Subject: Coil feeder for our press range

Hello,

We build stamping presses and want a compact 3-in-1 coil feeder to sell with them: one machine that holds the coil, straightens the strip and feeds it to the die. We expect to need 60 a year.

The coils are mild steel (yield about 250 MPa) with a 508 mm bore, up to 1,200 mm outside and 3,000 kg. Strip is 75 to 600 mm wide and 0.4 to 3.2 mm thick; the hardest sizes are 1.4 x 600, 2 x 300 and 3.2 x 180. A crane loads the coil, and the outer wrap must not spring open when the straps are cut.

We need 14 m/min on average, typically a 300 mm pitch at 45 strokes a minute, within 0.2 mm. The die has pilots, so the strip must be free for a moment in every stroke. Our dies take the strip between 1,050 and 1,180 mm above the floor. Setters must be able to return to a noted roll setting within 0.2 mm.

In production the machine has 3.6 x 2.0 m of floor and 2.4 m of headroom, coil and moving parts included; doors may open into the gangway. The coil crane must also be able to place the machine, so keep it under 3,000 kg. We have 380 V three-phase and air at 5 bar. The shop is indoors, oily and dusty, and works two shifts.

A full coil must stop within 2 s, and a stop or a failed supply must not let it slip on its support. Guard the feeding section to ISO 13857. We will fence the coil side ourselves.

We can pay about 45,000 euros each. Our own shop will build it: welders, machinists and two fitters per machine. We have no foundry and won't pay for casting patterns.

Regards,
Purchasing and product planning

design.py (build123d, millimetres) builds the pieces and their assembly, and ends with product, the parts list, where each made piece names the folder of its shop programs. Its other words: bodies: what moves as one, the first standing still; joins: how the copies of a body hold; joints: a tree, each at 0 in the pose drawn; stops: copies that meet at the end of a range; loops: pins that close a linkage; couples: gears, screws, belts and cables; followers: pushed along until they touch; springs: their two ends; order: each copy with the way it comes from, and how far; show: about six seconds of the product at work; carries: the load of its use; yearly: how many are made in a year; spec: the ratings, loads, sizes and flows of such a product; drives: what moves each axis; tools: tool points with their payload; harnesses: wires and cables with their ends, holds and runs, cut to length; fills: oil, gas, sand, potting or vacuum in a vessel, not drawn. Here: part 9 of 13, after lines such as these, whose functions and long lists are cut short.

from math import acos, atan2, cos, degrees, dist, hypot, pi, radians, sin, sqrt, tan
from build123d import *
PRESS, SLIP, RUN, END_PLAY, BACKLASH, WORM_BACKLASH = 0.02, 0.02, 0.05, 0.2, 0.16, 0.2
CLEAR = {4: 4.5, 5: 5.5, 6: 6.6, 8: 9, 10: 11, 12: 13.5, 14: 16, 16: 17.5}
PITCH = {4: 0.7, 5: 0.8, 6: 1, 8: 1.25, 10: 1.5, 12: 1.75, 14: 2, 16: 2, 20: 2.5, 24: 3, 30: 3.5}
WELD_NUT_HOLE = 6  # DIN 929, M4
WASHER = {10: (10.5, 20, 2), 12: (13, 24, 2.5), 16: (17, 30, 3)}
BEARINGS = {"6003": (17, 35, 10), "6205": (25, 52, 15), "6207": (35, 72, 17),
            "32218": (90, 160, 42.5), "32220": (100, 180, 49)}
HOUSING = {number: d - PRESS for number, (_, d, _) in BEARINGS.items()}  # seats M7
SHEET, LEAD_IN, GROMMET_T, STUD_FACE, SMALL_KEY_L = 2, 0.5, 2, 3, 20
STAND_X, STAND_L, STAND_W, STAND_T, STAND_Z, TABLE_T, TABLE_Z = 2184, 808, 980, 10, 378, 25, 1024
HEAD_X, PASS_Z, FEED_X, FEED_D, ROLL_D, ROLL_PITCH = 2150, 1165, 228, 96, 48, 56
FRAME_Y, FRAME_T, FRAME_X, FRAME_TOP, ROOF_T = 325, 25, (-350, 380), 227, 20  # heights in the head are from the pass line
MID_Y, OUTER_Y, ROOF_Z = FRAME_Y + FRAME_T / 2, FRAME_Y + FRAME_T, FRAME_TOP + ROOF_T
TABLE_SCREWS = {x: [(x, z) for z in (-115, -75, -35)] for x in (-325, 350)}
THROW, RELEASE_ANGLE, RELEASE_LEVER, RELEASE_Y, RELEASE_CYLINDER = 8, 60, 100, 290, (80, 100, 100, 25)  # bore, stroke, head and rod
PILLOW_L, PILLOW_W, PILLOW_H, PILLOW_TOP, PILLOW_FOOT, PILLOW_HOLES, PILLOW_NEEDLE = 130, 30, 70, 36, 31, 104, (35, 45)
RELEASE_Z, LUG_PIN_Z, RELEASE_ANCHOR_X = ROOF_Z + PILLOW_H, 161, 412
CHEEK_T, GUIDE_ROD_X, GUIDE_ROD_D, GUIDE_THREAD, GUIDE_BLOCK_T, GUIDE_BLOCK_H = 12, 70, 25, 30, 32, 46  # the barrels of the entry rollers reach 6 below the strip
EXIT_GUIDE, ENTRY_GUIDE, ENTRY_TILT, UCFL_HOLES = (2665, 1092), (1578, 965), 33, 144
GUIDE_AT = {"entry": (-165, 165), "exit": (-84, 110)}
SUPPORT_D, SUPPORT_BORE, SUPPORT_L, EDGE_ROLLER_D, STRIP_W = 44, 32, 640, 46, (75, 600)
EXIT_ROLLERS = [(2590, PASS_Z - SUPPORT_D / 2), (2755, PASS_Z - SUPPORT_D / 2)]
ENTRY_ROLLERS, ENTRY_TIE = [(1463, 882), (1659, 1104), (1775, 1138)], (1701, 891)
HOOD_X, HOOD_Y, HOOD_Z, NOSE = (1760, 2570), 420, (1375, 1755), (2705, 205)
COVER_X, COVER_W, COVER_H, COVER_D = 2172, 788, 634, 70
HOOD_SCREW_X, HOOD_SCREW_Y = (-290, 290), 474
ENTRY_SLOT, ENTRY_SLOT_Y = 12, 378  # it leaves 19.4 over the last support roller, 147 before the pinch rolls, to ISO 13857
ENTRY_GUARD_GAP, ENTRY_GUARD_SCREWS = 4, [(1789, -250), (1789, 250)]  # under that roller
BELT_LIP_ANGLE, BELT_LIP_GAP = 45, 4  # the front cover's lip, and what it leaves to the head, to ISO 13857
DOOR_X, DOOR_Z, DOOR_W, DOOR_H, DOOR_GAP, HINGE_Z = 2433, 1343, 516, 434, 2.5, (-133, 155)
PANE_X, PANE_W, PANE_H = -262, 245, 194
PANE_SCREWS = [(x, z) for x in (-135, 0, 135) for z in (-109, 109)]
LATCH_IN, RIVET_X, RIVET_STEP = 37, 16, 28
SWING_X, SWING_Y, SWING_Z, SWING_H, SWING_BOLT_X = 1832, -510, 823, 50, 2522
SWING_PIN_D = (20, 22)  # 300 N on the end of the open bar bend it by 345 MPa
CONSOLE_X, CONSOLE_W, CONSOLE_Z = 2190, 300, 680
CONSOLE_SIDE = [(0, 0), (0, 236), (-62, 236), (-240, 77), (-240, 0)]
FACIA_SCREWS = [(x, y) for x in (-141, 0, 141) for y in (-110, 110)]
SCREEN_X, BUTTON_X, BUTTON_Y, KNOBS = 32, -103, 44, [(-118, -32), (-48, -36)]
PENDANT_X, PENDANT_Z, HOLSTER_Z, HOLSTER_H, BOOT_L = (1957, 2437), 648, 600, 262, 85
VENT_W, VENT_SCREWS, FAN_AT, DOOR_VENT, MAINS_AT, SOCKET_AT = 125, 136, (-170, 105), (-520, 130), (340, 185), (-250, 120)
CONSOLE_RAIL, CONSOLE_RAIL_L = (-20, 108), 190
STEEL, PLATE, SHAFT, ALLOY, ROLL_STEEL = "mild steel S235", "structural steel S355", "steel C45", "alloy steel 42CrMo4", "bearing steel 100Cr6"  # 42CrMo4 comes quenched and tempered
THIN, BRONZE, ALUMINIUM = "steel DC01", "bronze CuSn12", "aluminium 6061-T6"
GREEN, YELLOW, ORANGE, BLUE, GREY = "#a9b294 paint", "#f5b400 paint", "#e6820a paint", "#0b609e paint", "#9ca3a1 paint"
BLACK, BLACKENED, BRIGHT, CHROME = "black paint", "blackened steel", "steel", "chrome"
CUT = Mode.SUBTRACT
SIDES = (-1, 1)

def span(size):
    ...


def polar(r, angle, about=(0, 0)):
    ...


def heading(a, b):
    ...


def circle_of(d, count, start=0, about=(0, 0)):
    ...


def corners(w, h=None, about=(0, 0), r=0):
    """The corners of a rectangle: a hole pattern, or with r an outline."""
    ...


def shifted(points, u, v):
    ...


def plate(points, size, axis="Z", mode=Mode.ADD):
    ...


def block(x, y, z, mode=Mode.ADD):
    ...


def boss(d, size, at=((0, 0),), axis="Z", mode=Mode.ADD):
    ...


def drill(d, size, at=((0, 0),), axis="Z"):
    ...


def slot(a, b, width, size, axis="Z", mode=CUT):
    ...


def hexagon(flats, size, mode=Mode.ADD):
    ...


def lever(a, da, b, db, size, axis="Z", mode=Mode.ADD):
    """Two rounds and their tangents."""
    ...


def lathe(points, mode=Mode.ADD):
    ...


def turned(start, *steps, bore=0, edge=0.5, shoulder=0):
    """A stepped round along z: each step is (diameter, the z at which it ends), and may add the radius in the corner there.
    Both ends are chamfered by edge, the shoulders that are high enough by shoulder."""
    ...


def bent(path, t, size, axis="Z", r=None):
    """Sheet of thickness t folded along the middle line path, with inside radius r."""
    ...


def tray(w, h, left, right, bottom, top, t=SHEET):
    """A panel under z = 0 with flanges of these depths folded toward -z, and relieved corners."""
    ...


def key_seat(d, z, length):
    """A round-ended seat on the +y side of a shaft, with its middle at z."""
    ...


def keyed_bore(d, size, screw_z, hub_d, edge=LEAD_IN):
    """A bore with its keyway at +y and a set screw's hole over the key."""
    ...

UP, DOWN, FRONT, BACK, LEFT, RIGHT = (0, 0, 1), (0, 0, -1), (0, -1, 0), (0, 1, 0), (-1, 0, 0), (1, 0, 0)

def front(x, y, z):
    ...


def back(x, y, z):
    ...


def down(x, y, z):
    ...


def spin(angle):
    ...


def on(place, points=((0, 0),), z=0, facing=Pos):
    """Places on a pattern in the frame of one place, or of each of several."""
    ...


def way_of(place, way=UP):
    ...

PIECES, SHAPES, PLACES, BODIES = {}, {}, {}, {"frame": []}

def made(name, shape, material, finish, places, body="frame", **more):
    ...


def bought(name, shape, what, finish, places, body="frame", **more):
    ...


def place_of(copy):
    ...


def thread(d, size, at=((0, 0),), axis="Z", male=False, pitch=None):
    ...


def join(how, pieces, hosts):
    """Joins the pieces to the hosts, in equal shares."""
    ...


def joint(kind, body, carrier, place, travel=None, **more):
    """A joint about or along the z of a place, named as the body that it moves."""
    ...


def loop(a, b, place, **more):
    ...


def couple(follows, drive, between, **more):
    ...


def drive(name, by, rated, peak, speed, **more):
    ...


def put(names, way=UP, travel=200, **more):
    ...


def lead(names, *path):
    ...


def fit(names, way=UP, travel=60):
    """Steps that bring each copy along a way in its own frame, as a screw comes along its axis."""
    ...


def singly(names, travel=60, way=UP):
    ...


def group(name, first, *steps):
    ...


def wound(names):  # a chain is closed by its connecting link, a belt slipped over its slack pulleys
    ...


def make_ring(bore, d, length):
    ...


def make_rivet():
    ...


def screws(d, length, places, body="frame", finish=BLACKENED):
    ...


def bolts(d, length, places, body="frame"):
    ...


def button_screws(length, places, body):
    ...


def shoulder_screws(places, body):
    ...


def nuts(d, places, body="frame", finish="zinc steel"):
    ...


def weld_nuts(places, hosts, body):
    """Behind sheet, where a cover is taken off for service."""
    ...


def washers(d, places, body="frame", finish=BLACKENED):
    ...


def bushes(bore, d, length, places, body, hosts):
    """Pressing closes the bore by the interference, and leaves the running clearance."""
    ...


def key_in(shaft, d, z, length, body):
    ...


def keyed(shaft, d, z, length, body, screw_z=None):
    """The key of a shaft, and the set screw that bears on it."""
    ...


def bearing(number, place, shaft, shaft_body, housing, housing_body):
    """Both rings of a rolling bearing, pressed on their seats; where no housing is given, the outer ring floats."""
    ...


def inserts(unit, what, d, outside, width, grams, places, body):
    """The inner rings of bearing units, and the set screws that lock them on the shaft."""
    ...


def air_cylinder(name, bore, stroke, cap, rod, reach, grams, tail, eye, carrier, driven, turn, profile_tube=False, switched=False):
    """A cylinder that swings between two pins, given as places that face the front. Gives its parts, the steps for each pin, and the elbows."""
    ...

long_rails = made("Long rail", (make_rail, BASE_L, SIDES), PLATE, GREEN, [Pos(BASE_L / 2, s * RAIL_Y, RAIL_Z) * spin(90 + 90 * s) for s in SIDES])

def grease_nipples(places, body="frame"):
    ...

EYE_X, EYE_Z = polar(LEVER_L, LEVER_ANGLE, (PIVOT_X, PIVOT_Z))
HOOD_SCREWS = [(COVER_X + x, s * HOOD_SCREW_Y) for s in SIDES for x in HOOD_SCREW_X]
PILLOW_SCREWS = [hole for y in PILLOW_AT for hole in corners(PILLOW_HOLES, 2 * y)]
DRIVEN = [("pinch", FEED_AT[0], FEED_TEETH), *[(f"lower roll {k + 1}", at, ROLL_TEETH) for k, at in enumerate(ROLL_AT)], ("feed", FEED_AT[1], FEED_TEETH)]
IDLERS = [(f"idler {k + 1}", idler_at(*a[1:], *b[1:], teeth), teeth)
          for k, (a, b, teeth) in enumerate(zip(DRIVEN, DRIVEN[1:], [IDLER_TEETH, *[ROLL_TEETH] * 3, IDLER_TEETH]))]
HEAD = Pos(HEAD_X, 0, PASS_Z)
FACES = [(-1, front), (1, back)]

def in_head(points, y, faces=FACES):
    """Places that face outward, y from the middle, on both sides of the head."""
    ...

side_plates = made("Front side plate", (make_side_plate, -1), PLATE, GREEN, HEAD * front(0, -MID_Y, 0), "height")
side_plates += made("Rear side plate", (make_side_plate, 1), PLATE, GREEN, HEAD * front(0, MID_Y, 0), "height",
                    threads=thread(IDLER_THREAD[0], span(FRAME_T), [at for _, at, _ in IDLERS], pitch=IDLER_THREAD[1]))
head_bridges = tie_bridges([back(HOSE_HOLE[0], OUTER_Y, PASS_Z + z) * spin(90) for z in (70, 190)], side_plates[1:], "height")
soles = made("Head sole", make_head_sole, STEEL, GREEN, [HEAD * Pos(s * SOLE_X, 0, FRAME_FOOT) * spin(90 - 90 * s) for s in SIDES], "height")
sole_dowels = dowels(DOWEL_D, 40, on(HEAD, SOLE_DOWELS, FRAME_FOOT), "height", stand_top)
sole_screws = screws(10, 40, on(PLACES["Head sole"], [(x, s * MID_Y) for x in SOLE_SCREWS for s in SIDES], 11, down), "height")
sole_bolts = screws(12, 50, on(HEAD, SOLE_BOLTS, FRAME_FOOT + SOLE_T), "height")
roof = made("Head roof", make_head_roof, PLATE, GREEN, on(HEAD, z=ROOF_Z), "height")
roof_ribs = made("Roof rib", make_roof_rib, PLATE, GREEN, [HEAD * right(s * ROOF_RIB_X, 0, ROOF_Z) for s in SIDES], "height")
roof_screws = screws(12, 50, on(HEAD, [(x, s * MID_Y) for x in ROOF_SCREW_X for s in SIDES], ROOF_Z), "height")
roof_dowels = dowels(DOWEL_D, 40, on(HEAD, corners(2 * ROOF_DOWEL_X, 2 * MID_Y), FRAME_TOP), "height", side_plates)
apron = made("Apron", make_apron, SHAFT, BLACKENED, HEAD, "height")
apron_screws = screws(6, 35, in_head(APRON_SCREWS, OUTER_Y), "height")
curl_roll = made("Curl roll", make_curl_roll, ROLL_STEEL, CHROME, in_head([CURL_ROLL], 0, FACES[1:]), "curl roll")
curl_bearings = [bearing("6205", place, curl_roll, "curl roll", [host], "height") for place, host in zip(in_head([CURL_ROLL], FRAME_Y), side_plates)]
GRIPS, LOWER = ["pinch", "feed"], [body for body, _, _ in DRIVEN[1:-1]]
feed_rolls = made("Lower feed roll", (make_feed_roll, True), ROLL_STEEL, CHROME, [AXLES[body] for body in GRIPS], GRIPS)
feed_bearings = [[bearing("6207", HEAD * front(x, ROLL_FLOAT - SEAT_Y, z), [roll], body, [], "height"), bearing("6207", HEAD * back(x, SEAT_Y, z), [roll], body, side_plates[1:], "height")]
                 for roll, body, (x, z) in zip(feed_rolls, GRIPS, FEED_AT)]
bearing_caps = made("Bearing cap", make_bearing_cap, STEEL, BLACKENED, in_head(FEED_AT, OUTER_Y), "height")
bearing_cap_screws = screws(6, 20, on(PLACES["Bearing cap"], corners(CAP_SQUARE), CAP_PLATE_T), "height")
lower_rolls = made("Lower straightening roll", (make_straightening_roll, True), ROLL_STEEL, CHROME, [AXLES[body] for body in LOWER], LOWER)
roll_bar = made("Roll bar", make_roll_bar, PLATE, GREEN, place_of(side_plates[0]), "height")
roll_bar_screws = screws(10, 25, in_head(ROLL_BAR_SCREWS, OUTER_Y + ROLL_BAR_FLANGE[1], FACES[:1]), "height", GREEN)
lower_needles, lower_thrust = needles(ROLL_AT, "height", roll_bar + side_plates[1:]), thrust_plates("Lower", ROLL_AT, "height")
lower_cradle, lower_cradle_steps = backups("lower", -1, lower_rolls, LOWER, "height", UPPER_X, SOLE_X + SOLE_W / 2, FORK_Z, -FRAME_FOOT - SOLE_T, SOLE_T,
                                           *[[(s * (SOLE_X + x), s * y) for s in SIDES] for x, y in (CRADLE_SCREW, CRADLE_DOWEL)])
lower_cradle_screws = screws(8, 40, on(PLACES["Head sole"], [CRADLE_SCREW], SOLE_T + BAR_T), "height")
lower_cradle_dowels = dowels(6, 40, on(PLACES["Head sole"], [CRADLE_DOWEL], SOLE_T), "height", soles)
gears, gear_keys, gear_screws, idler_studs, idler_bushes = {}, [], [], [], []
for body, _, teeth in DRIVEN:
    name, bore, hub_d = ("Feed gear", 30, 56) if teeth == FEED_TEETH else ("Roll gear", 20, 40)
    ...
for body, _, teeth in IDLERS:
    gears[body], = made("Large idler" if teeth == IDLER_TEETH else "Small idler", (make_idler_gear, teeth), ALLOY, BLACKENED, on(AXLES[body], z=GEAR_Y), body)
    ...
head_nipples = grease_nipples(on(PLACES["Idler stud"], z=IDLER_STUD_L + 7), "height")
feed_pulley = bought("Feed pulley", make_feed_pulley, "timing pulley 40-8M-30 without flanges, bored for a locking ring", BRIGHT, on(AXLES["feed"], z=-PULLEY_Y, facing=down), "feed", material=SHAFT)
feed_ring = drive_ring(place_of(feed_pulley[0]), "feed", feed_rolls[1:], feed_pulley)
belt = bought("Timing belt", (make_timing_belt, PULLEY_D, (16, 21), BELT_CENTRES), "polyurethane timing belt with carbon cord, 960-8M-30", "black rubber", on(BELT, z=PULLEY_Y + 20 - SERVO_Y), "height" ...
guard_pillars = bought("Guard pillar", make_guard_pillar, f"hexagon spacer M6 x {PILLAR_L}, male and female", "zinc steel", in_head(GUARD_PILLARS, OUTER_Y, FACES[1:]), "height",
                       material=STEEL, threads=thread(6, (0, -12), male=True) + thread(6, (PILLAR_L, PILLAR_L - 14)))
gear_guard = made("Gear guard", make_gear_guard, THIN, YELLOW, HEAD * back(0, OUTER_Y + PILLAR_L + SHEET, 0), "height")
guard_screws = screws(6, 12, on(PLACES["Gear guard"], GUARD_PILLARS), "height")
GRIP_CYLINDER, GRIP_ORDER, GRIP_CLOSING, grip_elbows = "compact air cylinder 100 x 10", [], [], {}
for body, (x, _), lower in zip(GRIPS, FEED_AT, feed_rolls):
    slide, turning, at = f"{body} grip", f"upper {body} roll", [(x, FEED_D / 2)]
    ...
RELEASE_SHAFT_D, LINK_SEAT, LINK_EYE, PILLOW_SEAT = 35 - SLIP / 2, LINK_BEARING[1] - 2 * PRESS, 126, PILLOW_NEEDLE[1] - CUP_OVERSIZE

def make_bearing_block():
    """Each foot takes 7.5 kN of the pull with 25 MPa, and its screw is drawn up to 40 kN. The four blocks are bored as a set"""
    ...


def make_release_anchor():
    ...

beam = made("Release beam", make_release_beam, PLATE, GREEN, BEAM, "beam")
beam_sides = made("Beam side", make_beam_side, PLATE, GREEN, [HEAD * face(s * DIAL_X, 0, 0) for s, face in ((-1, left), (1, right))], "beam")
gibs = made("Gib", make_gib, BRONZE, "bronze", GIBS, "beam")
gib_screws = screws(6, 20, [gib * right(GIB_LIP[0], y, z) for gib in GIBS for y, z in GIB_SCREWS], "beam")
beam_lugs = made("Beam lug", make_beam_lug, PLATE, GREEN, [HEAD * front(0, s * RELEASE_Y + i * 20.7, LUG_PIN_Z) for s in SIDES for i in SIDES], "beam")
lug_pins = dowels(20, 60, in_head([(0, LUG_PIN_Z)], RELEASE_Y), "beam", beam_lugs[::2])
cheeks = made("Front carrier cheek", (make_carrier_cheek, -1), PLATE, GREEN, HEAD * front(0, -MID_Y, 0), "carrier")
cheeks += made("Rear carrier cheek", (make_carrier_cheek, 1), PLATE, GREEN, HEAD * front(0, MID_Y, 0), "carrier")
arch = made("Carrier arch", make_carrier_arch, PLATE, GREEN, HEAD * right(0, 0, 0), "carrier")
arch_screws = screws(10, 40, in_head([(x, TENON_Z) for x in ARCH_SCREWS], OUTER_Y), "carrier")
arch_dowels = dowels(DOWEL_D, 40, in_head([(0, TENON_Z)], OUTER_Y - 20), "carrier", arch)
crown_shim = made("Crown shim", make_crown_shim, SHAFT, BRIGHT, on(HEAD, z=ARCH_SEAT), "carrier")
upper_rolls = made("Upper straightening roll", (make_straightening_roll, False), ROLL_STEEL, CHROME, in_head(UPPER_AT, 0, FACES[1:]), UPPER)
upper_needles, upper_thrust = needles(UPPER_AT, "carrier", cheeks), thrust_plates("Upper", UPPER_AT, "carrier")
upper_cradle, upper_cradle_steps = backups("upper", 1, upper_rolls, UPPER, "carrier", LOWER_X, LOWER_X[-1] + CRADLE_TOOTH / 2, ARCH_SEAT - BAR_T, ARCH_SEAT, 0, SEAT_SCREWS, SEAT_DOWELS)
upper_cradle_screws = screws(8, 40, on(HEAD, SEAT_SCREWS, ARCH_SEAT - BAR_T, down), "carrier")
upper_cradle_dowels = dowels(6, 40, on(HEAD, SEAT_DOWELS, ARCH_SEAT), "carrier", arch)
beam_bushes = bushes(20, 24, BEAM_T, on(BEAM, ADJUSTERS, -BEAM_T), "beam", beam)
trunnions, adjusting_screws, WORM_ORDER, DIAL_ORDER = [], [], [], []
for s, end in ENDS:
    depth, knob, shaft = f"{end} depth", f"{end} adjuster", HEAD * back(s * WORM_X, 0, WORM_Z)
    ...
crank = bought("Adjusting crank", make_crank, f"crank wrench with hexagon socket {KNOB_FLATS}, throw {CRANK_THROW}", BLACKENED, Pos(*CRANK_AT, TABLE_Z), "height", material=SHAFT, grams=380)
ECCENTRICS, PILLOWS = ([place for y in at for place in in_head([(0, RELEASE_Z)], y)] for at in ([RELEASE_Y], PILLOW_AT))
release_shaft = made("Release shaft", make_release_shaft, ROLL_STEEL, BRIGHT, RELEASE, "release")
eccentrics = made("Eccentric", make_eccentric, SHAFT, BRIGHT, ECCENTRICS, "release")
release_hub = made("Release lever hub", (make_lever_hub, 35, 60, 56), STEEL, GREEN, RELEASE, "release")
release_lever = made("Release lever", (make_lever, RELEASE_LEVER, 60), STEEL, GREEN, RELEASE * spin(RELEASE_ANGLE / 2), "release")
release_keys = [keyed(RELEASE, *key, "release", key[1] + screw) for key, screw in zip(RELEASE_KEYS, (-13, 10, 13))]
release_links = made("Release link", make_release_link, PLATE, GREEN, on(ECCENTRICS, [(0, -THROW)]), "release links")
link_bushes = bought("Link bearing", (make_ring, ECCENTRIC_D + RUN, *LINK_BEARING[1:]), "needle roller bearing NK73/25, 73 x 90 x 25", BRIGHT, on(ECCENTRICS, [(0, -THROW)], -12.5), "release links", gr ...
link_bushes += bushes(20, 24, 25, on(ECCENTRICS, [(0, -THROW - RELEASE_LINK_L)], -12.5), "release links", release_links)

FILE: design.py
link_nipples = grease_nipples(on(PLACES["Release link"], [(0, LINK_EYE / 2)], facing=back), "release links")
pillows = made("Release bearing block", make_bearing_block, PLATE, GREEN, PILLOWS, "height")
pillow_needles = bought("Release bearing", (make_ring, PILLOW_NEEDLE[0] + SLIP, PILLOW_NEEDLE[1], PILLOW_W), "needle roller bearing NK35/30, 35 x 45 x 30", BRIGHT, on(PILLOWS, z=-PILLOW_W / 2), "height", grams=110)
pillow_nipples = grease_nipples(on(PILLOWS, [(0, PILLOW_TOP)], facing=back), "height")
join("press", pillow_needles, pillows)
pillow_screws = screws(12, 50, on(HEAD, PILLOW_SCREWS, ROOF_Z + PILLOW_FOOT), "height")
EYE_X, EYE_Z = polar(RELEASE_LEVER, 90 - RELEASE_ANGLE / 2, (0, RELEASE_Z))
release_anchor = made("Release anchor", make_release_anchor, STEEL, GREEN, HEAD * front(RELEASE_ANCHOR_X, 0, EYE_Z), "height")
join("weld", release_anchor + release_lever, roof + release_hub)
joint("hinge", "release", "height", HEAD * front(0, 0, RELEASE_Z), (0, RELEASE_ANGLE))
joint("hinge", "release links", "release", HEAD * front(0, 0, RELEASE_Z - THROW))
loop("release links", "beam", HEAD * front(0, 0, LUG_PIN_Z))
release_cylinder, release_pins, release_elbows = air_cylinder("release", *RELEASE_CYLINDER, RELEASE_ANCHOR_X - RELEASE_LEVER / 2, 4400, place_of(release_anchor[0]), HEAD * front(EYE_X, 0, EYE_Z), "height", "release", -150, switched=True)
drive("release", release_cylinder, 170, 200, 400)

UPPER_BANK = group(
    "upper bank", arch, put(upper_cradle_dowels, DOWN), put(crown_shim, DOWN), upper_cradle_steps, put(["@upper cradle"], DOWN), fit(upper_cradle_screws), put(trunnions, DOWN),
    group("rear cheek", cheeks[1:], fit(upper_needles[5:]), fit(upper_thrust[1:], DOWN)), put(["@rear cheek"], BACK), fit(arch_screws[2:] + arch_dowels[1:]), put(upper_rolls, FRONT, 800),
    group("front cheek", cheeks[:1], fit(upper_needles[:5]), fit(upper_thrust[:1], DOWN)), put(["@front cheek"], FRONT), fit(arch_screws[:2] + arch_dowels[:1]), put(adjusting_screws),
    group("beam", beam, put(beam_lugs), fit(beam_sides), put(beam_bushes), fit(gibs, RIGHT), fit(gib_screws)), put(["@beam"]), WORM_ORDER)
RELEASE_GEAR = group(
    "release shaft", release_shaft, put(release_keys[1][0]), group("release lever", release_hub, put(release_lever, FRONT)), put(["@release lever"], FRONT, 400),
    *[group(f"bearing block {k + 1}", [pillows[k]], fit([pillow_needles[k]]), fit([pillow_nipples[k]])) for k in range(4)],
    *[put([f"@bearing block {k + 1}"], way) + put(release_keys[2 * k][0]) + put([eccentrics[k]], way)
      + group(f"release link {k + 1}", [release_links[k]], put(link_bushes[k::2], way), fit([link_nipples[k]])) + put([f"@release link {k + 1}"], way)
      + put([f"@bearing block {k + 3}"], way) for k, way in enumerate((FRONT, BACK))], fit([screw[0] for _, screw in release_keys]))
HEAD_ORDER = [
    *group("head", side_plates[1:], fit(head_bridges), fit(lower_thrust[1:], DOWN),
           *[group(f"{name} roll", [roll], put(rings[0], FRONT), put(rings[1], BACK)) + put([f"@{name} roll"], FRONT)
             for name, roll, rings in zip(GRIPS + ["curl"], feed_rolls + curl_roll, feed_bearings + [curl_bearings])],
           put(apron, FRONT), UPPER_BANK, put(["@upper bank"], FRONT, 800), put(side_plates[:1], FRONT),
           group("soles", soles[:1], put(lower_cradle_dowels[:1]), lower_cradle_steps, put(["@lower cradle"]), put(soles[1:], DOWN), fit(lower_cradle_dowels[1:] + lower_cradle_screws, UP, 80)),
           put(["@soles"], DOWN), fit(sole_screws + apron_screws + bearing_caps, UP, 120), fit(bearing_cap_screws), GRIP_ORDER,
           group("roof", roof, put(release_anchor + roof_ribs)), put(roof_dowels), put(["@roof"]), fit(roof_screws), RELEASE_GEAR, put(["@release shaft"]), fit(pillow_screws), fit(lug_pins, UP, 160),
           lead(release_cylinder, (0, 0, 200)), *release_pins, fit(release_elbows, UP, 20), GRIP_CLOSING, DIAL_ORDER,
           fit(lower_needles[4:]), put(lower_rolls, FRONT, 800), group("roll bar", roll_bar, fit(lower_needles[:4]), fit(lower_thrust[:1], DOWN)), put(["@roll bar"], FRONT), fit(roll_bar_screws),
           fit(gear_keys, BACK, 15), put([gears[body] for body, _, _ in DRIVEN], BACK), fit(gear_screws, UP, 20),
           *[group(body, [gears[body]], put([bush], BACK)) + put([f"@{body}"], BACK) for (body, _, _), bush in zip(IDLERS, idler_bushes)],
           fit(idler_studs, UP, 100), fit(head_nipples, UP, 20), put(feed_pulley, FRONT), fit(feed_ring)),
    *put(sole_dowels), *put(["@head"]), *singly(sole_bolts), *wound(belt), *put(crank)]


# ---- Entry and exit tables. Two concentric handwheels at each set the near and the far edge roller.
CHEEK_OUT = OUTER_Y + CHEEK_T
GUIDES = {"entry": (ENTRY_GUIDE, ENTRY_TILT, 78), "exit": (EXIT_GUIDE, 0, 45)}  # screw, tilt of the table, turn of the flange bearing
LARGE_RECESS, SMALL_RECESS = (48, 72, -20), (21, 52, -22)  # of the handwheels: radius of hub and rim, face of the rim
NEAR_KEY, FAR_KEY = (36, -458, 40), (16, -507.5, SMALL_KEY_L)
THREAD_END, NEAR_END, FAR_END, STEM_D, GUIDE_NUT_D, ROD_SPIGOT = OUTER_Y - 11, -494, -520, 18, 40, 22
AXLE_D, AXLE_END, ROLLER_SEAT = BEARINGS["6003"][0], CHEEK_OUT + 19, SUPPORT_L / 2 - BEARINGS["6003"][2]


def table_holes(table, s, rollers, screws_x):
    at, tilt, turn = GUIDES[table]
    drill(ROD_SPIGOT if s < 0 else AXLE_D, CHEEK_T, circle_of(2 * GUIDE_ROD_X, 2, tilt))
    drill(AXLE_D, CHEEK_T, shifted(rollers, -at[0], -at[1]))
    drill(CLEAR[10], CHEEK_T, shifted(TABLE_SCREWS[screws_x], HEAD_X - at[0], PASS_Z - at[1]))
    drill(44 if s < 0 else 24, CHEEK_T)
    if s < 0:
        drill(12, CHEEK_T, circle_of(UCFL_HOLES, 2, turn))  # UCFL208 frame


def make_entry_cheek(s):
    edge = shifted([(1411, 936), (1411, 853), (1755, 853), (1755, TABLE_Z + 4), (1850, TABLE_Z + 4), (1850, 1185), (1560, 1080)], -ENTRY_GUIDE[0], -ENTRY_GUIDE[1])
    with BuildPart() as p:
        with BuildSketch():
            with BuildLine():
                Polyline(*edge[:-1])
                ThreePointArc(edge[-2], edge[-1], edge[0])
            make_face()
        extrude(amount=CHEEK_T / 2, both=True)
        table_holes("entry", s, ENTRY_ROLLERS + [ENTRY_TIE], min(TABLE_SCREWS))
    return p.part


def make_exit_cheek(s):
    with BuildPart() as p:
        plate(shifted([(2475, TABLE_Z + 2), (2620, TABLE_Z + 2), (2776, 1058), (2776, PASS_Z - 3, 16), (2475, PASS_Z - 3)], -EXIT_GUIDE[0], -EXIT_GUIDE[1]), CHEEK_T)
        table_holes("exit", s, EXIT_ROLLERS, max(TABLE_SCREWS))
    return p.part


def make_entry_guard():
    """It closes the way to the pinch rolls between the table and the last support roller"""
    (x, z), foot = ENTRY_ROLLERS[-1], TABLE_Z + SHEET / 2
    with BuildPart() as p:
        bent(shifted([(x, z - SUPPORT_D / 2 - ENTRY_GUARD_GAP), (x, foot), (HEAD_X + FRAME_X[0] - 2, foot)], -x, -TABLE_Z), SHEET, 2 * OUTER_Y - 4, "Y")
        drill(CLEAR[6], (0, SHEET), shifted(ENTRY_GUARD_SCREWS, -x, 0))
    return p.part


def make_support_roller():
    with BuildPart() as p:
        turned(-SUPPORT_L / 2, (SUPPORT_D, SUPPORT_L / 2), bore=SUPPORT_BORE)
        for s in SIDES:
            drill(HOUSING["6003"], (s * ROLLER_SEAT, s * SUPPORT_L / 2))  # housing seat 6003
    return p.part


def make_roller_axle(d, shoulder):
    with BuildPart() as p:
        turned(-AXLE_END, (16, -CHEEK_OUT), (13, 4 - CHEEK_OUT), (AXLE_D, -shoulder), (d, shoulder), (AXLE_D, CHEEK_OUT - 4), (13, CHEEK_OUT), (16, AXLE_END), edge=1)
    return p.part


def make_guide_rod():
    with BuildPart() as p:
        turned(-CHEEK_OUT, (ROD_SPIGOT - RUN, -OUTER_Y), (GUIDE_ROD_D, OUTER_Y), (AXLE_D - RUN, CHEEK_OUT - 4), (13, CHEEK_OUT), (16, AXLE_END), edge=1)
    return p.part


def make_near_screw():
    with BuildPart() as p:
        turned(NEAR_END, (NEAR_KEY[0] - RUN, -420), (40, -THREAD_END - 6), (25, -THREAD_END), (GUIDE_THREAD, -0.1), bore=STEM_D)
        key_seat(*NEAR_KEY)
    return p.part


def make_far_screw():
    with BuildPart() as p:
        turned(FAR_END - 13, (12, FAR_END - 2), (9.4, FAR_END + 1), (FAR_KEY[0] - RUN, NEAR_END - 2), (STEM_D - 2 * RUN, 0), (GUIDE_THREAD, OUTER_Y - 0.1), (20, OUTER_Y + 25))
        key_seat(*FAR_KEY)
    return p.part


def make_guide_block():
    with BuildPart() as p:
        side = [(92, -30), (92, 16), (84, 24), (24, 24, 9), (24, GUIDE_BLOCK_H)]
        plate(side + [(-x, *rest) for x, *rest in side[::-1]], GUIDE_BLOCK_T)
        drill(GUIDE_NUT_D, GUIDE_BLOCK_T)
        drill(32, GUIDE_BLOCK_T, circle_of(2 * GUIDE_ROD_X, 2))
        drill(12, (0, GUIDE_BLOCK_H), axis="Y")
    return p.part


def make_guide_nut():
    with BuildPart() as p:
        turned(-GUIDE_BLOCK_T / 2, (GUIDE_NUT_D + 2 * PRESS, GUIDE_BLOCK_T / 2), bore=GUIDE_THREAD)
    return p.part


def make_edge_roller():
    with BuildPart() as p:
        turned(0.1, (30, 3, 1), (EDGE_ROLLER_D, 99.8), bore=20, shoulder=0.5)
    return p.part


def make_oval_unit():
    with BuildPart() as p:
        for end in circle_of(UCFL_HOLES, 2):
            lever((0, 0), 100, end, 31, (0, 14))
        lathe([(0, 14), (48, 14), (45, 36, 3), (0, 36)])
        drill(53.1, (0, 36))
        drill(16, (0, 14), circle_of(UCFL_HOLES, 2))
    return p.part


def make_large_handwheel():
    hub, rim, z = LARGE_RECESS
    with BuildPart() as p:
        lathe([(0, 0), (86, 0, 5), (86, z, 5), (rim, z), (rim - 3, -13, 6.5), (hub, -18, 6.5), (hub - 2, -74), (0, -74)])  # round corners in the recess
        keyed_bore(NEAR_KEY[0], (-74, 0), NEAR_KEY[1] + 420, 96)
    return p.part


def make_small_handwheel():
    hub, rim, z = SMALL_RECESS
    with BuildPart() as p:
        lathe([(0, 0), (63, 0, 4), (63, z, 4), (rim, z), (rim - 2, -16, 3.2), (hub + 3, -16, 3.2), (hub, -24), (0, -24)])  # round corners in the recess
        drill(FAR_KEY[0], (-24, 0))
        block(5, (0, 10.3), (-24, 0), CUT)
    return p.part


def make_dome_nut():
    with BuildPart() as p:
        hexagon(18, (0, 9.6))
        lathe([(0, 9.6), (8.55, 9.6), (8.55, 24, 8.3), (0, 24)])
        drill(12, (0, 14.4))
    return p.part


entry_guard = made("Entry guard", make_entry_guard, THIN, ORANGE, Pos(ENTRY_ROLLERS[-1][0], 0, TABLE_Z), "height")
TABLE_ORDER = fit(entry_guard) + fit(screws(6, 12, on(Pos(0, 0, TABLE_Z), ENTRY_GUARD_SCREWS, SHEET), "height"))
AXLE_THREADS = [t for s in SIDES for t in thread(16, (s * CHEEK_OUT, s * AXLE_END), male=True)]
for table, rollers, ties, screws_x in (("entry", ENTRY_ROLLERS, [ENTRY_TIE], min(TABLE_SCREWS)), ("exit", EXIT_ROLLERS, [], max(TABLE_SCREWS))):
    (x, z), tilt, turn = GUIDES[table]
    axis, unit = back(x, 0, z) * spin(-tilt), front(x, -CHEEK_OUT, z) * spin(turn)
    near, far, cheek = f"{table} near wheel", f"{table} far wheel", {"entry": make_entry_cheek, "exit": make_exit_cheek}[table]
    sides = [made(f"{side} {table} cheek", (cheek, s), STEEL, GREEN, front(x, s * (OUTER_Y + CHEEK_T / 2), z), "height")[0] for s, side in ((-1, "Front"), (1, "Rear"))]
    rods = made("Guide rod", make_guide_rod, "hardened shaft steel", CHROME, on(axis, circle_of(2 * GUIDE_ROD_X, 2)), "height", threads=AXLE_THREADS[1:])
    rod_nuts = nuts(16, on(axis, circle_of(2 * GUIDE_ROD_X, 2), CHEEK_OUT), "height")
    guide_screws = made("Near guide screw", make_near_screw, SHAFT, BRIGHT, axis, near, threads=thread(GUIDE_THREAD, (-THREAD_END, -0.1), male=True))
    guide_screws += made("Far guide screw", make_far_screw, SHAFT, BRIGHT, axis, far,
                         threads=thread(GUIDE_THREAD, (0, OUTER_Y - 0.1), male=True) + thread(12, (FAR_END - 13, FAR_END - 2), male=True))
    flange = bought("UCFL208 housing", make_oval_unit, "flange bearing unit UCFL208", "#26352c paint", unit, "height", grams=1200)
    collar, collar_screw = inserts("UCFL208", "flange bearing unit", 40, 53, 49, 360, on(unit, z=2), near)
    flange_seats, carriages, edge_steps = on(unit, circle_of(UCFL_HOLES, 2), 14), [], []  # M12 with washers where the catalogue has M14
    for s, y, wheel, screw in zip(SIDES, GUIDE_AT[table], (near, far), guide_screws):
        body, top = wheel.replace("wheel", "guide"), axis * back(0, GUIDE_BLOCK_H, y)
        travel = sorted(s * (width + EDGE_ROLLER_D) / 2 - y for width in STRIP_W)
        guide_block = made("Guide block", make_guide_block, SHAFT, BLACKENED, on(axis, z=y), body)
        guide_nut = made("Guide nut", make_guide_nut, BRONZE, "bronze", on(axis, z=y), body, threads=thread(GUIDE_THREAD, span(GUIDE_BLOCK_T)))
        guide_bushes = bushes(GUIDE_ROD_D, 32, GUIDE_BLOCK_T, on(axis, circle_of(2 * GUIDE_ROD_X, 2), y - GUIDE_BLOCK_T / 2), body, guide_block)
        edge_roller = made("Edge roller", make_edge_roller, ROLL_STEEL, CHROME, top, f"{body} roller")
        roller_bushes = bushes(16, 20, 20, [top * down(0, 0, 21), top * Pos(0, 0, 79)], f"{body} roller", edge_roller)
        edge_steps += group(f"{body} roller", edge_roller, fit(roller_bushes)) + put([f"@{body} roller"], way_of(top), 60)
        edge_steps += fit(shoulder_screws(top, body), UP, 130)
        joint("hinge", wheel, "height", axis, sorted(-360 / PITCH[GUIDE_THREAD] * v for v in travel))
        joint("slide", body, "height", axis, travel)
        joint("hinge", f"{body} roller", body, top)
        join("press", guide_nut, guide_block)
        couple(body, wheel, guide_nut + [screw], ratio=-PITCH[GUIDE_THREAD] / 360)
        carriages += group(body, guide_block, fit(guide_nut + guide_bushes)) + put([f"@{body}"], BACK, 700)
        carriages += put(guide_screws[1:], BACK, 600) if s < 0 else []
    axles = made("Roller axle", (make_roller_axle, 20, ROLLER_SEAT), SHAFT, BLACKENED, [back(u, 0, v) for u, v in rollers], "height", threads=AXLE_THREADS)
    roller_steps = [step for u, v in ties for step in put(made("Roller axle", SHAPES["Roller axle"], SHAFT, BLACKENED, back(u, 0, v), "height", threads=AXLE_THREADS), FRONT)]
    for k, ((u, v), axle) in enumerate(zip(rollers, axles)):
        body = f"{table} roller {k + 1}"
        tube = made("Support roller", make_support_roller, SHAFT, CHROME, back(u, 0, v), body)
        rings = [bearing("6003", face(u, s * ROLLER_SEAT, v), [axle], "height", tube, body) for s, face in FACES]
        spacers = made("Roller spacer", (make_ring, 17.5, 22, OUTER_Y - SUPPORT_L / 2), STEEL, BLACKENED, [face(u, s * SUPPORT_L / 2, v) for s, face in FACES], "height")
        joint("hinge", body, "height", back(u, 0, v))
        roller_steps += group(body, [axle], put(rings[0], FRONT), put(tube, BACK, 800), put(rings[1], BACK), fit(spacers, UP, 80)) + put([f"@{body}"], FRONT, 800)
    axle_nuts = nuts(16, [face(u, s * CHEEK_OUT, v) for s, face in FACES for u, v in rollers + ties], "height")
    cheek_screws = screws(10, 25, in_head(TABLE_SCREWS[screws_x], CHEEK_OUT), "height", GREEN)
    near_key, near_screw = keyed(axis, *NEAR_KEY, near)
    TABLE_ORDER += [
        *put(sides[1:], BACK), *fit(cheek_screws[3:]), *fit(bushes(20, 24, 25, on(axis, z=OUTER_Y), "height", sides[1:])),
        *group(f"{table} guides", guide_screws[:1], carriages, put(rods, FRONT, 800)), *put([f"@{table} guides"], FRONT, 900), *roller_steps,
        *put(sides[:1], FRONT, 300), *fit(cheek_screws[:3] + axle_nuts + rod_nuts), *put(flange + collar, FRONT, 300), *fit(collar_screw, UP, 30),
        *fit(washers(12, flange_seats, "height", GREEN)), *fit(bolts(12, 30, on(flange_seats, z=WASHER[12][2]), "height")), *edge_steps,
        *fit(near_key, BACK, 20), *put(made("Large handwheel", make_large_handwheel, ALUMINIUM, "aluminium", on(axis, z=-420), near), FRONT), *fit(near_screw, UP, 40),
        *fit(key_in(axis, *FAR_KEY, far), BACK, 20), *put(made("Small handwheel", make_small_handwheel, ALUMINIUM, "aluminium", on(axis, z=NEAR_END - 2), far), FRONT),
        *fit(bought("Dome nut M12", make_dome_nut, "DIN1587 M12", BLACKENED, axis * down(0, 0, FAR_END), far))]
EXIT_SETTING = {f"exit {side} wheel": round((now - wanted) * 360 / PITCH[GUIDE_THREAD]) for side, now, wanted in zip(("near", "far"), GUIDE_AT["exit"], GUIDE_AT["entry"])}  # in line with the entry


# ---- Hood
COVER_Z, COVER_FACE = TABLE_Z + COVER_H / 2, HOOD_Y + COVER_D
RIVETS = [(RIVET_X, k * RIVET_STEP) for k in (-1, 0, 1)]
LATCH_SCREWS, LATCH_AXIS, TONGUE_T, DOOR_FLANGE = [(0, -35), (0, 35)], 14, 3, 12
REAR_OPENING, REAR_PANEL_SCREWS = (680, 300, (0, -135)), [(x, z) for x in (-352, 0, 352) for z in (-297, 27)]
ROOF_EDGE, WALL_KNEE = HOOD_X[0] + 23, HOOD_Z[1] - 48


def door_opening(hinge, w, h, hinges):
    """Cuts the opening of a door whose hinge line stands at (x, z), and the holes for its hinges."""
    block((hinge[0] - w - 2 - DOOR_GAP, hinge[0] + 2), (hinge[1] - h / 2 - DOOR_GAP, hinge[1] + h / 2 + DOOR_GAP), (-SHEET, 0), CUT)
    drill(3, (-SHEET, 0), [hole for z in hinges for hole in shifted(RIVETS, hinge[0], hinge[1] + z)])


def belt_lip():
    """Folds the front cover's exit flange on inward, up to the side plate and the exit cheek, so that no hand reaches the feed belt"""
    x, root, tip = (COVER_W - SHEET) / 2, COVER_D - 3 * SHEET, COVER_FACE - OUTER_Y - BELT_LIP_GAP
    low, step, high = (z - COVER_Z for z in (TABLE_Z + BELT_LIP_GAP, PASS_Z, HOOD_Z[0] - BELT_LIP_GAP))
    block((x - SHEET, x + SHEET), (-COVER_H / 2, high + SHEET), (-COVER_D, -root), CUT)  # bend relief
    for depth, foot in ((tip - CHEEK_T, low), (tip, step)):
        bent([(x, -root), (x, -COVER_D), (x - (depth - COVER_D) * tan(radians(BELT_LIP_ANGLE)), -depth)], SHEET, (foot, high), "Y")


def make_side_cover(s):
    with BuildPart() as p:
        tray(COVER_W, COVER_H, COVER_D, COVER_D, 30, COVER_D)
        drill(CLEAR[6], (-COVER_H / 2, SHEET - COVER_H / 2), [(x, HOOD_SCREW_Y - COVER_FACE) for x in HOOD_SCREW_X], "Y")
        if s < 0:
            door_opening((DOOR_X - COVER_X, DOOR_Z - COVER_Z), DOOR_W, DOOR_H, HINGE_Z)
            belt_lip()
        else:
            plate(corners(*REAR_OPENING, 10), (-SHEET, 0), mode=CUT)
            drill(WELD_NUT_HOLE, (-SHEET, 0), REAR_PANEL_SCREWS)
    return p.part


def make_rear_panel():
    with BuildPart() as p:
        plate(corners(REAR_OPENING[0] + 44, REAR_OPENING[1] + 44, REAR_OPENING[2], 8), (0, SHEET))
        drill(CLEAR[4], (0, SHEET), REAR_PANEL_SCREWS)
    return p.part


def make_hood_band():
    side = shifted([(HOOD_X[0], HOOD_Y), (HOOD_X[1], HOOD_Y), (NOSE[0] - SHEET / 2, NOSE[1])], -COVER_X, -SHEET / 2)
    with BuildPart() as p:
        bent(side + [(x, -y) for x, y in side[::-1]], SHEET, (HOOD_Z[0], HOOD_Z[1] - SHEET))
        plate(corners(COVER_W - 2 * SHEET - 6, COVER_H - 16, (0, COVER_Z), 40), 2 * HOOD_Y, "Y", CUT)
        plate(shifted([(HOOD_X[0], WALL_KNEE), (ROOF_EDGE, HOOD_Z[1] - SHEET), (HOOD_X[0], HOOD_Z[1])], -COVER_X, 0), 2 * HOOD_Y, "Y", CUT)
    return p.part


def make_hood_roof():
    side = shifted([(ROOF_EDGE, HOOD_Y), (HOOD_X[1], HOOD_Y), NOSE], -COVER_X, 0)
    with BuildPart() as p:
        plate(side + [(x, -y) for x, y in side[::-1]], (-SHEET, 0))
    return p.part


def make_hood_wall():
    with BuildPart() as p:
        bent([(SHEET / 2, TABLE_Z), (SHEET / 2, WALL_KNEE), (ROOF_EDGE - HOOD_X[0] + 1, HOOD_Z[1] - SHEET - 0.5)], SHEET, 2 * (HOOD_Y - SHEET), "Y")
        block((0, SHEET), 2 * ENTRY_SLOT_Y, (TABLE_Z, PASS_Z + ENTRY_SLOT), CUT)  # it straddles the entry table
    return p.part


def vent_opening(at, size, axis="Z"):
    plate(corners(VENT_W, about=at, r=1), size, axis, CUT)
    drill(WELD_NUT_HOLE, size, corners(VENT_SCREWS, about=at), axis)


def make_door(w, h, hinges, window):
    """The hood's door has a window, that of the box a vent."""
    with BuildPart() as p:
        with BuildPart(mode=Mode.PRIVATE) as leaf:
            tray(w, h, DOOR_FLANGE, 0, DOOR_FLANGE, DOOR_FLANGE)
        add(Pos(-w / 2 - 2, 0, 0) * leaf.part)
        drill(3, (-SHEET, 0), [(-x, y + z) for z in hinges for x, y in RIVETS])
        plate(corners(20, 60, (LATCH_IN - w, 0)), (-SHEET, 0), mode=CUT)
        drill(CLEAR[4], (-SHEET, 0), shifted(LATCH_SCREWS, LATCH_IN - w, 0))
        if window:
            plate(corners(PANE_W, PANE_H, (PANE_X, 0), 1), (-SHEET, 0), mode=CUT)
            drill(CLEAR[4], (-SHEET, 0), shifted(PANE_SCREWS, PANE_X, 0))
        else:
            vent_opening(DOOR_VENT, (-SHEET, 0))
    return p.part


def make_door_seal(w, h, hinges):
    """A frame behind the opening: the door's flanges press on its lip, the hinge side on its flap"""
    edge, height, lip = -w - 2 - DOOR_GAP, h + 2 * DOOR_GAP, -11.7
    with BuildPart() as p:
        block((edge - 8, 10), height + 16, (-SHEET - 1.4, -SHEET))
        block((edge - 9, edge), (LATCH_AXIS - 26, LATCH_AXIS + 14), 30, CUT)
        block((edge - 1.4, 3.4), height + 2.8, (lip - 2, -SHEET))
        block((edge, 2), height, (lip, 0), CUT)
        block((edge + 8, 2), height - 16, 30, CUT)
        block((-8, 2), h - 12, (-3.7, -1.7))
        for z in hinges:
            block(24, (z - 39, z + 39), (-4.2, 0), CUT)
    return p.part

def make_pane():
    with BuildPart() as p:
        plate(corners(PANE_W + 50, PANE_H + 50, r=5), (-4, 0))
        drill(CLEAR[4], (-4, 0), PANE_SCREWS)
    return p.part


def make_hinge_leaf(s):
    """s is 1 for the leaf on the frame, which has the pin."""
    with BuildPart() as p:
        block((s * 0.4, s * 24), 76, (-SHEET - 2, -SHEET))
        for length in ((-38, -13), (13, 38)) if s > 0 else (25.8,):
            block((s * 0.4, s * 1.9), length, (-SHEET, 1.5))
            boss(8, length, [(0, 4)], "Y")
        boss(4 if s > 0 else 4.1, 76, [(0, 4)], "Y", Mode.ADD if s > 0 else CUT)
        drill(3, 10, [(s * x, y) for x, y in RIVETS])
    return p.part


def make_latch_case():
    with BuildPart() as p:
        plate(corners(26, 80, r=2), (0, 5))
        block(19.8, 59.8, (-14, 0))
        block(15, (-26, 24), (3, 5), CUT)
        drill(8.1, 40, [(0, LATCH_AXIS)])
        drill(4, (0, 4.5), LATCH_SCREWS)
    return p.part


def make_latch_button():
    with BuildPart() as p:
        block(14, (-25, -10), (3, 6))
    return p.part


def make_latch_lever():
    with BuildPart() as p:
        turned(-14.1, (8, 3.1), (12, 9))
        block(6, 6, (-14.1 - TONGUE_T, -14))
        plate([(4, 8), (4, 12), (-8, 38), (-13, 36), (-3, 8)], 13, "X")
        drill(4, (-14.1 - TONGUE_T, -5))
    return p.part


def make_lock_insert():
    """Flush in its case: only a double-bit key turns it"""
    with BuildPart() as p:
        turned(-14.1, (8, 3.1), (14, 5))
        block(6, 6, (-14.1 - TONGUE_T, -14))
        drill(5, (-1, 5))
        block(10, 2, (3.6, 5), CUT)
        drill(4, (-14.1 - TONGUE_T, -5))
    return p.part


def make_latch_tongue():
    with BuildPart() as p:
        slot((0, 0), (-LATCH_IN - 14, 0), 16, (-14.1 - TONGUE_T, -14.1), mode=Mode.ADD)
        block(6, 6, 40, CUT)
    return p.part


def make_latch_keeper():
    with BuildPart() as p:
        plate([(-24, -SHEET), (12, -SHEET), (12, -14), (-10, -14), (-24, -11)], (-LATCH_IN - 21, -LATCH_IN - 6), "X")
    return p.part


def make_door_stop():
    """Behind the frame, at the edge of the opening; the flange of the door shuts against it"""
    with BuildPart() as p:
        plate([(-18, -SHEET), (-1, -SHEET), (-1, -DOOR_FLANGE - 0.4, 1), (10, -DOOR_FLANGE - 0.4), (10, -22, 3), (-18, -22, 3)], 10, "Y")
    return p.part


def make_switch_pad():
    with BuildPart() as p:
        block(36, 22, (0, 8))
        drill(4, (0, 8), circle_of(22, 2))
    return p.part


def make_door_switch():
    with BuildPart() as p:
        plate(corners(36, 26, r=2), (0, 13))
        drill(CLEAR[4], (0, 13), circle_of(22, 2))
    return p.part


def door(name, host, frame, w, h, hinges, finish, welded, window=False):
    """A flush door with two hinges, a quarter-turn latch and what is welded to its back; frame lies on its hinge line. Gives the steps that fit it.
    The door with the window opens by hand; the other, over live parts, needs a key."""
    latch, catch, at = f"{name} latch", "flush quarter-turn latch, with a push-button lever or an insert for a double-bit key", frame * Pos(LATCH_IN - w, 0, 0)
    leaf = made(name.capitalize(), (make_door, w, h, hinges, window), THIN, finish, frame, name)
    places = on(frame, [(0, z) for z in hinges])
    fixed = bought("Hinge frame leaf", (make_hinge_leaf, 1), "butt hinge 76", ORANGE, places, "height", material=STEEL)
    moving = bought("Hinge door leaf", (make_hinge_leaf, -1), "butt hinge 76", ORANGE, places, name, material=STEEL)
    rivets = [bought("Rivet 3x4", make_rivet, "RIVET 3x4", ORANGE, on(places, [(s * x, y) for x, y in RIVETS]), body) for s, body in ((1, "height"), (-1, name))]
    turning = ("Latch lever", make_latch_lever) if window else ("Lock insert", make_lock_insert)
    unit = bought("Latch case", make_latch_case, catch, CHROME, at, name, material="zinc", threads=thread(4, (0, 4.5), LATCH_SCREWS))
    unit += bought("Latch button", make_latch_button, catch, "red plastic", at, name, grams=2) if window else []
    unit += bought(*turning, catch, CHROME, on(at, [(0, LATCH_AXIS)]), latch, material="zinc", threads=thread(4, (-14.1 - TONGUE_T, -5)))
    tongue = made("Latch tongue", make_latch_tongue, THIN, "zinc steel", on(at, [(0, LATCH_AXIS)]), latch)
    steps = [fit(welded), fit(unit), fit(button_screws(6, on(at, LATCH_SCREWS, -SHEET, down), name))]
    keeper = made("Latch keeper", make_latch_keeper, STEEL, "zinc steel", on(at, [(0, LATCH_AXIS)]), "height")
    join("weld", keeper, host)
    if window:
        pane = frame * Pos(PANE_X, 0, -SHEET)
        steps += [fit(made("Window", make_pane, "PC", "clear", pane, name), DOWN), fit(button_screws(12, on(pane, PANE_SCREWS, SHEET), name)), fit(nuts(4, on(pane, PANE_SCREWS, -4, down), name))]
    seals = [] if window else bought("Door seal", (make_door_seal, w, h, hinges), "self-adhesive door seal profile, joined to a frame", "black rubber", frame, "height", material="rubber EPDM")
    join("glue", seals, host)
    joint("hinge", name, "height", frame * back(0, 0, 4), (0, 110), after={latch: 90})
    joint("hinge", latch, name, at * Pos(0, LATCH_AXIS, 0), (0, 90), holds_by=[unit[-1], unit[0]])
    hinge_steps = [step for pair in zip(fixed, moving) for step in lead(list(pair), [30 * v for v in way_of(frame, LEFT)], [80 * v for v in way_of(frame)])]
    return [*fit(keeper, DOWN, 90), *hinge_steps, *fit(rivets[0]), *group(name, leaf, *steps),
            *lead([f"@{name}"], [2.2 * v for v in way_of(frame, LEFT)], [80 * v for v in way_of(frame)]), *fit(rivets[1]),
            *fit(seals, DOWN, 40), *fit(tongue, DOWN, 20), *fit(button_screws(6, on(at, [(0, LATCH_AXIS)], -14.1 - TONGUE_T, down), latch), UP, 20)]


hood_band = made("Hood band", make_hood_band, THIN, ORANGE, Pos(COVER_X, 0, 0), "height")
hood_roof = made("Hood roof", make_hood_roof, THIN, ORANGE, Pos(COVER_X, 0, HOOD_Z[1]), "height")
hood_wall = made("Hood wall", make_hood_wall, THIN, ORANGE, Pos(HOOD_X[0], 0, 0), "height")
covers = made("Front cover", (make_side_cover, -1), THIN, ORANGE, front(COVER_X, -COVER_FACE, COVER_Z), "height")
covers += made("Rear cover", (make_side_cover, 1), THIN, ORANGE, back(COVER_X, COVER_FACE, COVER_Z), "height")
rear_panel = made("Rear panel", make_rear_panel, THIN, ORANGE, place_of(covers[1]), "height")
panel_nuts = weld_nuts(on(place_of(covers[1]), REAR_PANEL_SCREWS, -SHEET, down), covers[1:], "height")
hood_screws = screws(6, 12, on(Pos(0, 0, TABLE_Z), HOOD_SCREWS, SHEET), "height")
join("weld", hood_roof + hood_wall + covers, hood_band)
HOOD_DOOR = front(DOOR_X, -COVER_FACE, DOOR_Z)
SWITCH_PADS = on(HOOD_DOOR, [(70 - DOOR_W, DOOR_H / 2 + s * 16) for s in (1, -1)], -SHEET, down)
switch_pads = made("Switch pad", make_switch_pad, STEEL, ORANGE, SWITCH_PADS, ["height", "hood door"])
interlock = bought("Door switch", make_door_switch, "coded magnetic safety switch, 2 NC, 24 V", "red plastic", on(SWITCH_PADS[0], z=8), "height", grams=22)
interlock += bought("Door magnet", make_door_switch, "coded magnet for a safety switch", "red plastic", on(SWITCH_PADS[1], z=8), "hood door", grams=22)
interlock_screws = screws(4, 20, on(SWITCH_PADS, circle_of(22, 2), 8 + 13), ["height"] * 2 + ["hood door"] * 2)
door_stops = made("Door stop", make_door_stop, STEEL, ORANGE, on(HOOD_DOOR, [(-DOOR_W - 2 - DOOR_GAP, s * 120) for s in SIDES]), "height")
join("weld", door_stops, covers[:1])
join("weld", switch_pads, covers[:1] + ["Hood door-1"])
GUARD_ORDER = fit(guard_pillars) + fit(gear_guard, UP, 120) + fit(guard_screws)
HOOD_ORDER = [
    *group("hood", hood_band, put(hood_wall, LEFT), put(hood_roof), fit(covers), fit(switch_pads[:1], UP, 90), fit(door_stops, DOWN, 90), fit(panel_nuts, UP, 90),
           door("hood door", covers[:1], HOOD_DOOR, DOOR_W, DOOR_H, HINGE_Z, ORANGE, switch_pads[1:], window=True), fit(interlock, UP, 90), fit(interlock_screws, UP, 90)),
    *put(["@hood"], UP, 800),
    *[step for screw, (x, _) in zip(hood_screws[:2], HOOD_SCREWS) for step in lead([screw], (0, 0, 70), (0, 70, 0), (0, 0, 300), (HOOD_X[1] - 20 - x, 0, 0), (0, 120, 0), (0, 0, -70))],
    *fit(hood_screws[2:], UP, 120),
    *fit(rear_panel), *fit(button_screws(12, on(place_of(covers[1]), REAR_PANEL_SCREWS, SHEET), "height"))]


# ---- Console and pendants
BAR_FACE, CONSOLE_IN, CONSOLE_BOLTS = SWING_Y - 10, CONSOLE_W - 2 * SHEET, (-100, 100)
FACIA_L, FACIA_TILT = dist(*CONSOLE_SIDE[2:4]), heading(CONSOLE_SIDE[3], CONSOLE_SIDE[2])
FACIA = Pos(0, *[(a + b) / 2 for a, b in zip(*CONSOLE_SIDE[2:4])]) * Rot(FACIA_TILT, 0, 0)
SCREEN_CLIPS = [Pos(x, y, 0) * spin(180 * (y < 0)) for x, y in corners(130, 137.8)]
CORD_HOLES = [(-62, -60, 40.5), (40, -66, 20.5), (58, -92, 20.5)]  # x, y, diameter


def under_facia(v):
    """(y, z) in the middle of the sheet that carries the facia, v up the slope from its middle."""
    return tuple((FACIA * Pos(0, v, -SHEET / 2)).position)[1:]


def make_swing_bar():
    with BuildPart() as p:
        block((17, SWING_BOLT_X + 24 - SWING_X), SWING_H, 20)
        drill(CLEAR[10], 20, [(SWING_BOLT_X - SWING_X, 0)])
        drill(8, 20, [(CONSOLE_X + x - SWING_X, 0) for x in CONSOLE_BOLTS])
        drill(6, 20, [(x + s * 22 - SWING_X, 15) for x in PENDANT_X for s in SIDES])
    return p.part


def make_swing_pin():
    with BuildPart() as p:
        turned(-SWING_H, (SWING_PIN_D[0] + 3 * PRESS, 0), (SWING_PIN_D[1] - 2 * RUN, SWING_H + 0.5), (27, SWING_H + 4))
    return p.part


def make_console_side():
    with BuildPart() as p:
        plate([(y, z, 4) for y, z in CONSOLE_SIDE], SHEET)
    return p.part


def facia_holes():
    with Locations(*on(FACIA, FACIA_SCREWS, -SHEET / 2)):
        Cylinder(WELD_NUT_HOLE / 2, SHEET + 1, mode=CUT)


def make_console_back():
    top = CONSOLE_SIDE[1][1] - SHEET / 2
    with BuildPart() as p:
        bent([(-SHEET / 2, SHEET), (-SHEET / 2, top), (CONSOLE_SIDE[2][0] + SHEET / 2 * tan(radians(FACIA_TILT / 2)), top), under_facia(FACIA_L / 2 - 20)], SHEET, CONSOLE_IN, "X")
        drill(CLEAR[8], (-SHEET, 0), [(x, SWING_Z - CONSOLE_Z) for x in CONSOLE_BOLTS], "Y")
        drill(22.3, (top - 2, top + 2), KNOBS)  # 22 hole
        drill(CLEAR[4], (-SHEET, 0), circle_of(CONSOLE_RAIL_L - 30, 2, 0, CONSOLE_RAIL), "Y")
        facia_holes()
    return p.part


def make_console_tray():
    y, z = CONSOLE_SIDE[3]
    with BuildPart() as p:
        bent([(0, SHEET / 2), (y + SHEET / 2, SHEET / 2), (y + SHEET / 2, z - SHEET / 2 * tan(radians(45 - FACIA_TILT / 2))), under_facia(20 - FACIA_L / 2)], SHEET, CONSOLE_IN, "X")
        for x, v, d in CORD_HOLES:
            drill(d, (0, SHEET), [(x, v)])
        facia_holes()
    return p.part


def make_facia():
    with BuildPart() as p:
        plate(corners(CONSOLE_W - 4, 234, r=3), (0, SHEET))
        plate(corners(192, 138, (SCREEN_X, 0)), (0, SHEET), mode=CUT)
        drill(22.3, (0, SHEET), [(BUTTON_X, s * BUTTON_Y) for s in SIDES])  # 22 hole
        drill(CLEAR[4], (0, SHEET), FACIA_SCREWS)
    return p.part


def make_touchscreen():
    with BuildPart() as p:
        plate(corners(202, 146, r=5), (0, 7))
        block(156, 88, (6, 7), CUT)
        block(191.8, 137.8, (-32, 0))
        with Locations(*SCREEN_CLIPS):
            block(10.2, (-4.1, 1), (-18.1, -14), CUT)
    return p.part


def make_screen_clip():
    with BuildPart() as p:
        plate([(-4, -18), (9, -18), (9, -8), (0, -8), (0, -14), (-4, -14)], 10, "X")
        boss(4, (-26, -SHEET), [(0, 5)])
    return p.part


def make_screen_glass():
    with BuildPart() as p:
        block(156, 88, (6, 6.5))
    return p.part


def make_operator():
    """The collar, neck and contact block of a 22 device."""
    with BuildPart() as p:
        turned(-42, (20, -14), (22, 0), (29, 9), edge=1)
    return p.part


def make_operator_nut():
    with BuildPart() as p:
        turned(0, (29, 6), bore=22)
    return p.part
